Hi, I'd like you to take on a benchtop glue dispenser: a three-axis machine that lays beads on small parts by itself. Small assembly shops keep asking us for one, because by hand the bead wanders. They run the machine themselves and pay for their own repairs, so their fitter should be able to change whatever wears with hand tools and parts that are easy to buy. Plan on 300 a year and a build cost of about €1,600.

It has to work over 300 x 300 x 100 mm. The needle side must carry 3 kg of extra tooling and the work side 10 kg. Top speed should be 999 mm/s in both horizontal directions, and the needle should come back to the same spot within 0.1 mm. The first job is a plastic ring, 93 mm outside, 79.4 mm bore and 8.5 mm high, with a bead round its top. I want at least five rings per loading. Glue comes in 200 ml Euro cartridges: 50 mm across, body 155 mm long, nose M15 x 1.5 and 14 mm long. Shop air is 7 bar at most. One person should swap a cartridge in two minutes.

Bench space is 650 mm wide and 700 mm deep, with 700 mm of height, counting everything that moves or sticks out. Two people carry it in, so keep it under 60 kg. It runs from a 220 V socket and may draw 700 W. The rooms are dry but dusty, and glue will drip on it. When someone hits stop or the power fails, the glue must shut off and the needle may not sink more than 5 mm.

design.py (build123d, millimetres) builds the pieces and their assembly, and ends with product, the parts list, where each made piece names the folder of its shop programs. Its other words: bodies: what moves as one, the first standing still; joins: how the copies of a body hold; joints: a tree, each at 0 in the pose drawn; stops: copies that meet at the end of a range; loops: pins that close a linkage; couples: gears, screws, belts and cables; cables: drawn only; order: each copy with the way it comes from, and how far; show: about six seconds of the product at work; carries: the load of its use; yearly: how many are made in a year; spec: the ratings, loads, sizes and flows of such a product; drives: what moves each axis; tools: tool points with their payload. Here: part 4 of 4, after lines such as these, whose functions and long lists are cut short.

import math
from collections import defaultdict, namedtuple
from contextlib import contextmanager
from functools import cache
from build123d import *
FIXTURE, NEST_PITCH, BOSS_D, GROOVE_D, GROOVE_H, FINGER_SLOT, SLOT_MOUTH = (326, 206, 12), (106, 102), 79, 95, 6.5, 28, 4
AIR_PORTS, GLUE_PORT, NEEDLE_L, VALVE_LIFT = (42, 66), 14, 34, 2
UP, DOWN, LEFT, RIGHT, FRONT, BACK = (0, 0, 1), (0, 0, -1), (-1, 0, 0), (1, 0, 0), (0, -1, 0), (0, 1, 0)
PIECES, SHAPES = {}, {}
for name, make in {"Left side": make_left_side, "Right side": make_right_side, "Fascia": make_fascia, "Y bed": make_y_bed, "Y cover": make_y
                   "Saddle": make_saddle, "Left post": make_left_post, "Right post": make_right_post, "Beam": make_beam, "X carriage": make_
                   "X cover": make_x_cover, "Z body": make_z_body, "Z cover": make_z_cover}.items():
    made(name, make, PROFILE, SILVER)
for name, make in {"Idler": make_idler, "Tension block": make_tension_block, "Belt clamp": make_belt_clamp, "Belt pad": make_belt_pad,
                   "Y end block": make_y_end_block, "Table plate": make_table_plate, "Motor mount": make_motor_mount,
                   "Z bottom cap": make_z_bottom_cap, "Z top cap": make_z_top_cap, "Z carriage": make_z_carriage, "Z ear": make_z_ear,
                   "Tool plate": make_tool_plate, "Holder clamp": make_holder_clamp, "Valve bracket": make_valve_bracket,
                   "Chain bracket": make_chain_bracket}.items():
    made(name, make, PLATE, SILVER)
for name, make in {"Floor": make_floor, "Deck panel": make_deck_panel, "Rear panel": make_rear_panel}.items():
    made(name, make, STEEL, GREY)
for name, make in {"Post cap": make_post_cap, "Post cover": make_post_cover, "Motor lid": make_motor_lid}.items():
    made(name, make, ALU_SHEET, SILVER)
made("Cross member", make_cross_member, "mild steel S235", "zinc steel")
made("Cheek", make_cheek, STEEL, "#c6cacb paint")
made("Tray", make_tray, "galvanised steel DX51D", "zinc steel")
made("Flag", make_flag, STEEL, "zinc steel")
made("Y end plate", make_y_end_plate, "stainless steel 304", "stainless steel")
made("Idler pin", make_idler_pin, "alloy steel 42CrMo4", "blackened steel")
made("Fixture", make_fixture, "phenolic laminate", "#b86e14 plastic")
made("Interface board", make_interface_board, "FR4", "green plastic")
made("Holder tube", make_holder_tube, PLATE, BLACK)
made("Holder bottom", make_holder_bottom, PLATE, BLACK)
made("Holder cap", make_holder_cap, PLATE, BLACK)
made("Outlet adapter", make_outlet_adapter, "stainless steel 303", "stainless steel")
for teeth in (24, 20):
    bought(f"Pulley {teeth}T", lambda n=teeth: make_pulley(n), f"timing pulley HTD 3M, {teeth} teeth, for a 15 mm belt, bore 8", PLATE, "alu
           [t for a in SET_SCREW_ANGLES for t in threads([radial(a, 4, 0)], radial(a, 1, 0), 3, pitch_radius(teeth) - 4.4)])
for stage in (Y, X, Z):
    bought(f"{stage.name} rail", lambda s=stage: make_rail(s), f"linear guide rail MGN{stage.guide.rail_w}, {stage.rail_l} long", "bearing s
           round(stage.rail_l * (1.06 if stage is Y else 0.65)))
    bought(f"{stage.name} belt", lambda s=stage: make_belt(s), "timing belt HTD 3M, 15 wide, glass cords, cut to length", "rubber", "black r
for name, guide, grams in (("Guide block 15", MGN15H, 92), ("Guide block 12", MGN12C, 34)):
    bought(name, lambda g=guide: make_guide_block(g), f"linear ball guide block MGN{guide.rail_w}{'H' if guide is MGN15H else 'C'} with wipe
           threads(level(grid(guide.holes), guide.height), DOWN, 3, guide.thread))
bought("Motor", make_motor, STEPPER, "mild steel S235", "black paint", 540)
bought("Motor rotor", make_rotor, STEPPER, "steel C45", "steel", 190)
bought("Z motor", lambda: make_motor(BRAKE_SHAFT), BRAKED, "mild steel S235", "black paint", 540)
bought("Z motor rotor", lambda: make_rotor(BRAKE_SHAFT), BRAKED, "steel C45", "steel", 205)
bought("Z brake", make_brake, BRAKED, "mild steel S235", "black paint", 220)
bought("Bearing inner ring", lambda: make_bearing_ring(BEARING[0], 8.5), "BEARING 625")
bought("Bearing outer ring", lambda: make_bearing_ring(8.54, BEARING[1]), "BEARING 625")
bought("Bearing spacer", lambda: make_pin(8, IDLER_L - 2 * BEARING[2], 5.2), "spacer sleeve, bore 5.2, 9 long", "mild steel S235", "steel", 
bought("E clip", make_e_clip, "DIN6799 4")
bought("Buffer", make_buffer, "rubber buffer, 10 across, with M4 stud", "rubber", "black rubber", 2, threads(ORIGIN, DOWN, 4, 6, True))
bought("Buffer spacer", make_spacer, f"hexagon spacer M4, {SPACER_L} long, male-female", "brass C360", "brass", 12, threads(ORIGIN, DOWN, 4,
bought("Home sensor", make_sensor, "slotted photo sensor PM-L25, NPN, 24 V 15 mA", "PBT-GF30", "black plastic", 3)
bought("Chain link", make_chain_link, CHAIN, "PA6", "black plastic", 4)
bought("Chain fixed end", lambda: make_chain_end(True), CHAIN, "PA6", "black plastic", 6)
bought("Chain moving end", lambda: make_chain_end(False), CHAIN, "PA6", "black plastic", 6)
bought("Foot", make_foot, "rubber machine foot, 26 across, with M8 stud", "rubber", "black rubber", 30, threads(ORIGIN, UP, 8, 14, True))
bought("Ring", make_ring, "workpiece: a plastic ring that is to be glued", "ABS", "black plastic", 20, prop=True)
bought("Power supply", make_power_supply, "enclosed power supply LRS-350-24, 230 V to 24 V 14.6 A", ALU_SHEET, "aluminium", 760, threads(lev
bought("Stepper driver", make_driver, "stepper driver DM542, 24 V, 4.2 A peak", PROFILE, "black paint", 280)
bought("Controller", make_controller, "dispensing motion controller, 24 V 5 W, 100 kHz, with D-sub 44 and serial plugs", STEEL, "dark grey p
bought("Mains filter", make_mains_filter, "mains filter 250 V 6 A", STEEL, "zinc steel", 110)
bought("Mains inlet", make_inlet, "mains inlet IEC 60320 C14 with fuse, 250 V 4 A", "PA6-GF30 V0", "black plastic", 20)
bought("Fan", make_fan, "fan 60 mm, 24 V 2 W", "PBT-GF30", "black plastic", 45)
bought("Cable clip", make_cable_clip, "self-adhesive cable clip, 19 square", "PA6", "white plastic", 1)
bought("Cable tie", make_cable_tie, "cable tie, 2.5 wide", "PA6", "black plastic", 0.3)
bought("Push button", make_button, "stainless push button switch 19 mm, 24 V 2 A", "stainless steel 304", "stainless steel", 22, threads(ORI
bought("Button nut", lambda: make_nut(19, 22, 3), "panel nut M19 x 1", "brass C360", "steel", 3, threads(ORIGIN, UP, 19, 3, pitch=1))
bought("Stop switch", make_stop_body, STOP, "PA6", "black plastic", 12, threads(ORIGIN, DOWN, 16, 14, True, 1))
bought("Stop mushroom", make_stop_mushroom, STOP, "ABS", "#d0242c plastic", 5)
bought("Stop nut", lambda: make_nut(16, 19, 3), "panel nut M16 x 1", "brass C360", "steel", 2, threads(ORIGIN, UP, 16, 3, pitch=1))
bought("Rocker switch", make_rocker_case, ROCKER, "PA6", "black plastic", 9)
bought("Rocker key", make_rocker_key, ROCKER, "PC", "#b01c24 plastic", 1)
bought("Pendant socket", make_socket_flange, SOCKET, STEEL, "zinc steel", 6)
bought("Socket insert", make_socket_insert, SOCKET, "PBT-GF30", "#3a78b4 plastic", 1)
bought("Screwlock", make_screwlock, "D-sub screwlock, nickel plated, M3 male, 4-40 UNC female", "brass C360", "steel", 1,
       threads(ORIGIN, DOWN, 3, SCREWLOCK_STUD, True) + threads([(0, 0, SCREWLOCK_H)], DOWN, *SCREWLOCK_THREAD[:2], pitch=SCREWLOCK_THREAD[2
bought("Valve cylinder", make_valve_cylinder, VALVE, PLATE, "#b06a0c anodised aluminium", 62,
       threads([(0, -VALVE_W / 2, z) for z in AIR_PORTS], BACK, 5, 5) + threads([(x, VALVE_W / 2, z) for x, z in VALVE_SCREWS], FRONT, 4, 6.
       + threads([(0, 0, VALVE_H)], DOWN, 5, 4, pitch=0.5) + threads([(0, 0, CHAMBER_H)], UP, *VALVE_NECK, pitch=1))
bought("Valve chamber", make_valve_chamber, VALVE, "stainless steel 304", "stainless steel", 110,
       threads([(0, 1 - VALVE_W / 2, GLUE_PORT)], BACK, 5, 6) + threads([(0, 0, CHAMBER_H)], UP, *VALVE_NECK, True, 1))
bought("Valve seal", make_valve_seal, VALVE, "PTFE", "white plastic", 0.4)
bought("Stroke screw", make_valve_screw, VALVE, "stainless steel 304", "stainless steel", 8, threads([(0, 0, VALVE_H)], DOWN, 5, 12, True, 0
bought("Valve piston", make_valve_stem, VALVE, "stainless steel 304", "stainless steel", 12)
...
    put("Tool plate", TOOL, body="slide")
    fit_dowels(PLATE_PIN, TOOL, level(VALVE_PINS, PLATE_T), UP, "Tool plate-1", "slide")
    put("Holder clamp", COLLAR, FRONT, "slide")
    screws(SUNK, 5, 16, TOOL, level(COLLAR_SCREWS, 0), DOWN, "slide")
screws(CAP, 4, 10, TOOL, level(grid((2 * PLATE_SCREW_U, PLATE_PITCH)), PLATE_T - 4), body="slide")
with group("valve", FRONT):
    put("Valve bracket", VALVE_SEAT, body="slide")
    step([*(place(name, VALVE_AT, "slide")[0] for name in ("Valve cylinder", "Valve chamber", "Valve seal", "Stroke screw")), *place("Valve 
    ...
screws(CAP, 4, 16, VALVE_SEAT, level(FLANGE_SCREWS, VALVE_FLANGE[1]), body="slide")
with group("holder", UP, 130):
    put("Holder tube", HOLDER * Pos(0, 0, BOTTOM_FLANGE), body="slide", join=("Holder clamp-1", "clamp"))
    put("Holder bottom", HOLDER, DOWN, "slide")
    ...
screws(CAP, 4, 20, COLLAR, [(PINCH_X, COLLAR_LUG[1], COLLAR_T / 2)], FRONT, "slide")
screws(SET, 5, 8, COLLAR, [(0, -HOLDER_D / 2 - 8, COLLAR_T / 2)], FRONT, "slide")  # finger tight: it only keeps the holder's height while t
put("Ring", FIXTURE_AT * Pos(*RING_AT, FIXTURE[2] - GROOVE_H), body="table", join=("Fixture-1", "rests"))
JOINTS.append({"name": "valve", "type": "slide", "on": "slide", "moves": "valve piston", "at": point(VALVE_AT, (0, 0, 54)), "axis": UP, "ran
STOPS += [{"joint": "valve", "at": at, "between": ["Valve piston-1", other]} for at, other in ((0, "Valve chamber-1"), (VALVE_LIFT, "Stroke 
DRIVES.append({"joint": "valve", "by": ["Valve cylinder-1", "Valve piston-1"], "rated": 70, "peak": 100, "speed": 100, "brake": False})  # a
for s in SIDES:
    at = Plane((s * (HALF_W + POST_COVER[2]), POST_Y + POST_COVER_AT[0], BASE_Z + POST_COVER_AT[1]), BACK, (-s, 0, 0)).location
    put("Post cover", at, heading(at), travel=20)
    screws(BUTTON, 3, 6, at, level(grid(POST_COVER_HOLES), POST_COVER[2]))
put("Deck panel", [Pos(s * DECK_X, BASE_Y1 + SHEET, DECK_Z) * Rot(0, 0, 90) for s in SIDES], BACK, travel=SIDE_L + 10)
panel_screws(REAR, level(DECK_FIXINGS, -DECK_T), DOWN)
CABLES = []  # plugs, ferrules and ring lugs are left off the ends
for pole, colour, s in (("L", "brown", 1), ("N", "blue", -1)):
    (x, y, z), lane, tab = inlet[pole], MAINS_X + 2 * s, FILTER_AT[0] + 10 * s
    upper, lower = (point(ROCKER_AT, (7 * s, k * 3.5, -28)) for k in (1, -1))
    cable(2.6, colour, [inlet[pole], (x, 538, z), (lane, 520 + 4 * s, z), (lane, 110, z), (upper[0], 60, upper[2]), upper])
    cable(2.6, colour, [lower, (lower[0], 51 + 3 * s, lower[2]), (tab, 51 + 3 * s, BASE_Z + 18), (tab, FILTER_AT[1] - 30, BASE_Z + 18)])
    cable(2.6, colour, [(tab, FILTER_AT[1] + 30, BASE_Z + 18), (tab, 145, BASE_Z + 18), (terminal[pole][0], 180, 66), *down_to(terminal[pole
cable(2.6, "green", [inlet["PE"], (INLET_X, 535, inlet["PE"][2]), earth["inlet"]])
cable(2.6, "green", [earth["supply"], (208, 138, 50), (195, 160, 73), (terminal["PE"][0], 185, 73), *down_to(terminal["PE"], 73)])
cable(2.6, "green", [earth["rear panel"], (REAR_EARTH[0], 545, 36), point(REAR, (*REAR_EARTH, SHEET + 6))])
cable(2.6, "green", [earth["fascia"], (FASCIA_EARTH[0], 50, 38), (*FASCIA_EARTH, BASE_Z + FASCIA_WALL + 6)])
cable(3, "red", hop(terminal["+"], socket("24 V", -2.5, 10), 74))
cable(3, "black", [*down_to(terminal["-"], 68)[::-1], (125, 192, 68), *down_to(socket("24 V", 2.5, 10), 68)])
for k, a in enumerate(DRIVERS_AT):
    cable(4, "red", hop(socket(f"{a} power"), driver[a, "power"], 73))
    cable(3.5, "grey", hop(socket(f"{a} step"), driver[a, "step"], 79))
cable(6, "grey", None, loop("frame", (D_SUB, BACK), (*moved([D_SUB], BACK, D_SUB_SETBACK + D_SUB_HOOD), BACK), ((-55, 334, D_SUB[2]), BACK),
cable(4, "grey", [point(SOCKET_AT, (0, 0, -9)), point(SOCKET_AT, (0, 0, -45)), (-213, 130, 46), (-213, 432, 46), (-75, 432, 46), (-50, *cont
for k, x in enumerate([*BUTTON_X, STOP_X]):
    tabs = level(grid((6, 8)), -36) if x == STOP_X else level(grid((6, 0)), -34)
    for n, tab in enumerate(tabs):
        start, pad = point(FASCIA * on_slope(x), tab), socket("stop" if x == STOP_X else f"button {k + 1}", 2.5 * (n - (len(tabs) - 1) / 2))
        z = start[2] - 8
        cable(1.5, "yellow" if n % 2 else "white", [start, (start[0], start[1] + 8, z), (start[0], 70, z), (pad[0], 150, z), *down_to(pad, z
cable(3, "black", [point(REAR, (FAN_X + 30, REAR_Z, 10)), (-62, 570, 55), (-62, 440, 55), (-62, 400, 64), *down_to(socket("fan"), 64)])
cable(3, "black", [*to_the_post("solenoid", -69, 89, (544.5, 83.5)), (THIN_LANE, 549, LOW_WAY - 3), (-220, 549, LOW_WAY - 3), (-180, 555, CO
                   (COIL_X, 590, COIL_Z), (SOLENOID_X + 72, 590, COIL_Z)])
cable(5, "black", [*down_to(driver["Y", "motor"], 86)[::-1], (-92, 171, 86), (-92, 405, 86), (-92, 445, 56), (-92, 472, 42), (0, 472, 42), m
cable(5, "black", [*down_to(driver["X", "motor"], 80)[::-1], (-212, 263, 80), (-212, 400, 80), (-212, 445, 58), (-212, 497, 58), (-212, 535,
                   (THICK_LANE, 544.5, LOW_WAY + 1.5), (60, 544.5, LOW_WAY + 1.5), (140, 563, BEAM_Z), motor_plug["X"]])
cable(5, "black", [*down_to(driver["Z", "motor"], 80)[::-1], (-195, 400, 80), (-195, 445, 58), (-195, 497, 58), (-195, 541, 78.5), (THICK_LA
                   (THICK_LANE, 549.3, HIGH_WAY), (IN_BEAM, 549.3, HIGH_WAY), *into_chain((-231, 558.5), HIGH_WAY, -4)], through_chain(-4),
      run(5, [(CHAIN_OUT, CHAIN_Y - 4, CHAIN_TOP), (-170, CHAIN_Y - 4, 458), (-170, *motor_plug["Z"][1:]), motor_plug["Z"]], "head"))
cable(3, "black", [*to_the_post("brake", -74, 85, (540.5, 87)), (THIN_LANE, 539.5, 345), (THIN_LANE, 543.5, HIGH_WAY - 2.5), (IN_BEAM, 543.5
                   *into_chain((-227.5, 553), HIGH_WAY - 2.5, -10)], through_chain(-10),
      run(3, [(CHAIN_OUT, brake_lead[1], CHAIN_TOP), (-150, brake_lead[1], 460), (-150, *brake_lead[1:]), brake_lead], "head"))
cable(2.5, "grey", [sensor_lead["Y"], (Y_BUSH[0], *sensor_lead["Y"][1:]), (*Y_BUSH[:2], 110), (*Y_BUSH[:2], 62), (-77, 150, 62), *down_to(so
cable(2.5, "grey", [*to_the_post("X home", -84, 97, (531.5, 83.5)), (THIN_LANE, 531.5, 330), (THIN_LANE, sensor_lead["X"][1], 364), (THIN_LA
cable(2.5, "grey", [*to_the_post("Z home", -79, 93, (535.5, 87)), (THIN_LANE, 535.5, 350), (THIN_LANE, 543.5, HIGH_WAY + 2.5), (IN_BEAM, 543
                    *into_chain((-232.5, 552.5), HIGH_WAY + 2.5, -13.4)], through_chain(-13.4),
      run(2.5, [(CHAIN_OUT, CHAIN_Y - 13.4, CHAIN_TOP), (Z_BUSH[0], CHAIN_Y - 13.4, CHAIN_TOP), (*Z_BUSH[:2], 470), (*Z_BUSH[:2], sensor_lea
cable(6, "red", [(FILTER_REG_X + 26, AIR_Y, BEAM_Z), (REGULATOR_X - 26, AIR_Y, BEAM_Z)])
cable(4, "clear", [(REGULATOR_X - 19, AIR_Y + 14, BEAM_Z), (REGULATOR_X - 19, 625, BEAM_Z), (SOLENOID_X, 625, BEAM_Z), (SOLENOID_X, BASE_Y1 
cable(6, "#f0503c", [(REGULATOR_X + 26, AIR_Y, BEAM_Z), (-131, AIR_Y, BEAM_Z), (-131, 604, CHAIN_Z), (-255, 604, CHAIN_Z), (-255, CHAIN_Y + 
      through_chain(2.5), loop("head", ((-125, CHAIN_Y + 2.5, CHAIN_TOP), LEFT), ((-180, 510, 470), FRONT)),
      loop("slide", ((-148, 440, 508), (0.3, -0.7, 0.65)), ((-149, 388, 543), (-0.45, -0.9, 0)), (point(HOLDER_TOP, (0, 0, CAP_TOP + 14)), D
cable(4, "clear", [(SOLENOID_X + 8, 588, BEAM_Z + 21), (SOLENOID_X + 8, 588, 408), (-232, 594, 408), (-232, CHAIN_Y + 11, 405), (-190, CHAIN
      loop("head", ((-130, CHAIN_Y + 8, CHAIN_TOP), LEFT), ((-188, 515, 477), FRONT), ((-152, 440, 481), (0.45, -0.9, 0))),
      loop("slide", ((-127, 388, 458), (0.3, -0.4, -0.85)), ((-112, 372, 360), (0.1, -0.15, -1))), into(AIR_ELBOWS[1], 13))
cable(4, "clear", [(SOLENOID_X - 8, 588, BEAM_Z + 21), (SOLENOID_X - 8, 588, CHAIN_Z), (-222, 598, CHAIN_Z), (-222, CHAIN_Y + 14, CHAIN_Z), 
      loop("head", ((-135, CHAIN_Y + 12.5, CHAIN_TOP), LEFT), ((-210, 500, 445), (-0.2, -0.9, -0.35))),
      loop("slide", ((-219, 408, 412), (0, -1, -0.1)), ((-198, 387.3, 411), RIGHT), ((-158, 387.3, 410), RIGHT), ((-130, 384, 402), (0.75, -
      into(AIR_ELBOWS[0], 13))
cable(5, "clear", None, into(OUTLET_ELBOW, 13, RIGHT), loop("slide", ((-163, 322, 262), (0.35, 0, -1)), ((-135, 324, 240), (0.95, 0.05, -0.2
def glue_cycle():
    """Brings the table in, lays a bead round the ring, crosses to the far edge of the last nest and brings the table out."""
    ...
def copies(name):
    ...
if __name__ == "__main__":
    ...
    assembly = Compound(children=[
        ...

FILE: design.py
        *copies("Motor rotor"),  # Motor rotor
        *copies("Pulley 24T"),  # Pulley 24T
        *copies("Set screw M3x4"),  # Set screw M3x4
        *copies("Idler"),  # Idler
        *copies("Bearing inner ring"),  # Bearing inner ring
        *copies("Bearing outer ring"),  # Bearing outer ring
        *copies("Bearing spacer"),  # Bearing spacer
        *copies("Y belt"),  # Y belt
        *copies("Belt clamp"),  # Belt clamp
        *copies("Belt pad"),  # Belt pad
        *copies("Button screw M3x10"),  # Button screw M3x10
        *copies("E clip"),  # E clip
        *copies("Saddle"),  # Saddle
        *copies("Cap screw M3x8"),  # Cap screw M3x8
        *copies("Flag"),  # Flag
        *copies("Button screw M3x6"),  # Button screw M3x6
        *copies("Jack screw M4x35"),  # Jack screw M4x35
        *copies("Y end block"),  # Y end block
        *copies("Buffer spacer"),  # Buffer spacer
        *copies("Buffer"),  # Buffer
        *copies("Home sensor"),  # Home sensor
        *copies("Button screw M3x8"),  # Button screw M3x8
        *copies("Cap screw M4x35"),  # Cap screw M4x35
        *copies("Floor"),  # Floor
        *copies("Standoff M4"),  # Standoff M4
        *copies("Earth stud"),  # Earth stud
        *copies("Earth washer"),  # Earth washer
        *copies("Nut M4"),  # Nut M4
        *copies("Mains filter"),  # Mains filter
        *copies("Tray"),  # Tray
        *copies("Standoff M3"),  # Standoff M3
        *copies("Clinch nut"),  # Clinch nut
        *copies("Power supply"),  # Power supply
        *copies("Button screw M4x6"),  # Button screw M4x6
        *copies("Stepper driver"),  # Stepper driver
        *copies("Controller"),  # Controller
        *copies("Button screw M4x10"),  # Button screw M4x10
        *copies("Interface board"),  # Interface board
        *copies("Button screw M4x8"),  # Button screw M4x8
        *copies("Motor lid"),  # Motor lid
        *copies("Foot"),  # Foot
        *copies("Fascia"),  # Fascia
        *copies("Push button"),  # Push button
        *copies("Stop switch"),  # Stop switch
        *copies("Stop mushroom"),  # Stop mushroom
        *copies("Button nut"),  # Button nut
        *copies("Stop nut"),  # Stop nut
        *copies("Rocker switch"),  # Rocker switch
        *copies("Rocker key"),  # Rocker key
        *copies("Pendant socket"),  # Pendant socket
        *copies("Socket insert"),  # Socket insert
        *copies("Screwlock"),  # Screwlock
        *copies("Cheek"),  # Cheek
        *copies("Rear panel"),  # Rear panel
        *copies("Mains inlet"),  # Mains inlet
        *copies("Nut M3"),  # Nut M3
        *copies("Fan"),  # Fan
        *copies("Button screw M4x25"),  # Button screw M4x25
        *copies("Y cover"),  # Y cover
        *copies("Y end plate"),  # Y end plate
        *copies("Table plate"),  # Table plate
        *copies("Cap screw M5x16"),  # Cap screw M5x16
        *copies("Dowel 5x16"),  # Dowel 5x16
        *copies("Fixture"),  # Fixture
        *copies("Left post"),  # Left post
        *copies("Beam"),  # Beam
        *copies("X rail"),  # X rail
        *copies("Guide block 12"),  # Guide block 12
        *copies("Right post"),  # Right post
        *copies("Post cap"),  # Post cap
        *copies("Motor mount"),  # Motor mount
        *copies("Cap screw M4x30"),  # Cap screw M4x30
        *copies("X carriage"),  # X carriage
        *copies("X belt"),  # X belt
        *copies("Cap screw M3x25"),  # Cap screw M3x25
        *copies("Cap screw M4x20"),  # Cap screw M4x20
        *copies("X cover"),  # X cover
        *copies("Z body"),  # Z body
        *copies("Z rail"),  # Z rail
        *copies("Z motor"),  # Z motor
        *copies("Z motor rotor"),  # Z motor rotor
        *copies("Z brake"),  # Z brake
        *copies("Pulley 20T"),  # Pulley 20T
        *copies("Z belt"),  # Z belt
        *copies("Z carriage"),  # Z carriage
        *copies("Jack screw M4x60"),  # Jack screw M4x60
        *copies("Z ear"),  # Z ear
        *copies("Z bottom cap"),  # Z bottom cap
        *copies("Z top cap"),  # Z top cap
        *copies("Z cover"),  # Z cover
        *copies("Chain fixed end"),  # Chain fixed end
        *copies("Chain link"),  # Chain link
        *copies("Chain moving end"),  # Chain moving end
        *copies("Chain bracket"),  # Chain bracket
        *copies("Countersunk screw M4x12"),  # Countersunk screw M4x12
        *copies("Cable tie"),  # Cable tie
        *copies("Filter regulator"),  # Filter regulator
        *copies("Glue regulator"),  # Glue regulator
        *copies("Solenoid valve"),  # Solenoid valve
        *copies("Tool plate"),  # Tool plate
        *copies("Holder clamp"),  # Holder clamp
        *copies("Countersunk screw M5x16"),  # Countersunk screw M5x16
        *copies("Cap screw M4x10"),  # Cap screw M4x10
        *copies("Valve bracket"),  # Valve bracket
        *copies("Valve cylinder"),  # Valve cylinder
        *copies("Valve chamber"),  # Valve chamber
        *copies("Valve seal"),  # Valve seal
        *copies("Stroke screw"),  # Stroke screw
        *copies("Valve piston"),  # Valve piston
        *copies("Air elbow"),  # Air elbow
        *copies("Glue elbow"),  # Glue elbow
        *copies("Needle"),  # Needle
        *copies("Cap screw M4x16"),  # Cap screw M4x16
        *copies("Holder tube"),  # Holder tube
        *copies("Holder bottom"),  # Holder bottom
        *copies("Outlet adapter"),  # Outlet adapter
        *copies("Nose gasket"),  # Nose gasket
        *copies("Cartridge"),  # Cartridge
        *copies("Plunger"),  # Plunger
        *copies("Outlet elbow"),  # Outlet elbow
        *copies("Holder cap"),  # Holder cap
        *copies("Rim gasket"),  # Rim gasket
        *copies("Air fitting"),  # Air fitting
        *copies("Bleed valve"),  # Bleed valve
        *copies("Set screw M5x8"),  # Set screw M5x8
        *copies("Ring"),  # Ring
        *copies("Post cover"),  # Post cover
        *copies("Deck panel"),  # Deck panel
    ])

product = {
    "name": "Benchtop three-axis glue dispenser",
    "yearly": 300,
    "pieces": PIECES,
    "bodies": BODIES,
    "joins": JOINS,
    "joints": JOINTS,
    "stops": STOPS,
    "couples": COUPLES,
    "loops": [{"between": CARRIERS[-2:], "at": point(LINKS[-1][1]), "axis": BACK}],
    "drives": DRIVES,
    "tools": [{"on": "Needle-1", "at": point(VALVE_AT, (0, 0, -NEEDLE_L)), "payload_kg": 3}, {"on": "Fixture-1", "at": point(FIXTURE_AT, (0, 0, FIXTURE[2])), "payload_kg": 10}],
    "carries": [{"on": ["Fixture-1"], "newtons": 100}],
    # 220 V AC, 4 A fuse: inlet, two-pole rocker, filter, supply (0.75 mm2). Earth: inlet to its own floor stud; supply, rear panel and fascia each to another.
    # 24 V, 14.6 A: supply to the board (1.5 mm2) and its 10 A fuse. Behind a 1.1 A fuse: controller (0.2 A), sensors (15 mA each), fan (0.1 A).
    # 24 V stop loop, 0.5 A, behind another 1.1 A fuse: through the stop button to the latch relay, which only button 4 sets, and only while both
    # power relays stand open. It feeds their coils, the Z brake (0.33 A) and the solenoid (0.1 A): a stop shuts brake and valve at once.
    # 24 V switched, 8 A: two force-guided relays in series and a soft-start transistor feed three drivers (X and Y 3 A each, Z 2 A, 1 mm2). They open 0.5 s after a stop,
    # in which time the controller, told by the button's second contact, halts Z and ramps X and Y down. A sense transistor reports this rail to the controller,
    # as lost below 21 V, so at a power cut the controller halts Z and switches brake and solenoid off while the drivers still hold.
    # 5 V, 0.1 A: from the controller, for the drivers' opto inputs.
    # X, Y and Z motors (4 A a phase): each on its own DM542 (4.2 A), by 4 x 0.5 mm2; X up the left post and along the beam, Z on through the chain.
    # Z brake (1 N m, 105 N at the belt against 48 N of slide and payload): two cores beside the Z motor's, opened by a controller output once the motor holds.
    # X, Y and Z home sensors: three cores each, by the same ways, to the board and the controller's home inputs. No encoders.
    # Buttons 1 to 3: wires to the board and the controller's inputs. Solenoid: glue output 1, up the left post and along the beam. Fan: the board's fan socket.
    "cables": CABLES,
    "order": BENCH[0],
    "show": glue_cycle(),
    "spec": {"grams": 50000, "volts": 220, "watts": 700,
             "loads": [{"in": "Holder tube-1", "bar": 7}],
             "flows": [{"of": "glue", "bar": 4, "in": point(GLUE_ELBOW, (0, 0, 5)), "out": point(VALVE_AT, (0, 0, -19)),
                        "open": {"valve": VALVE_LIFT}, "shut": {"valve": 0}, "bore": 1}]},
}
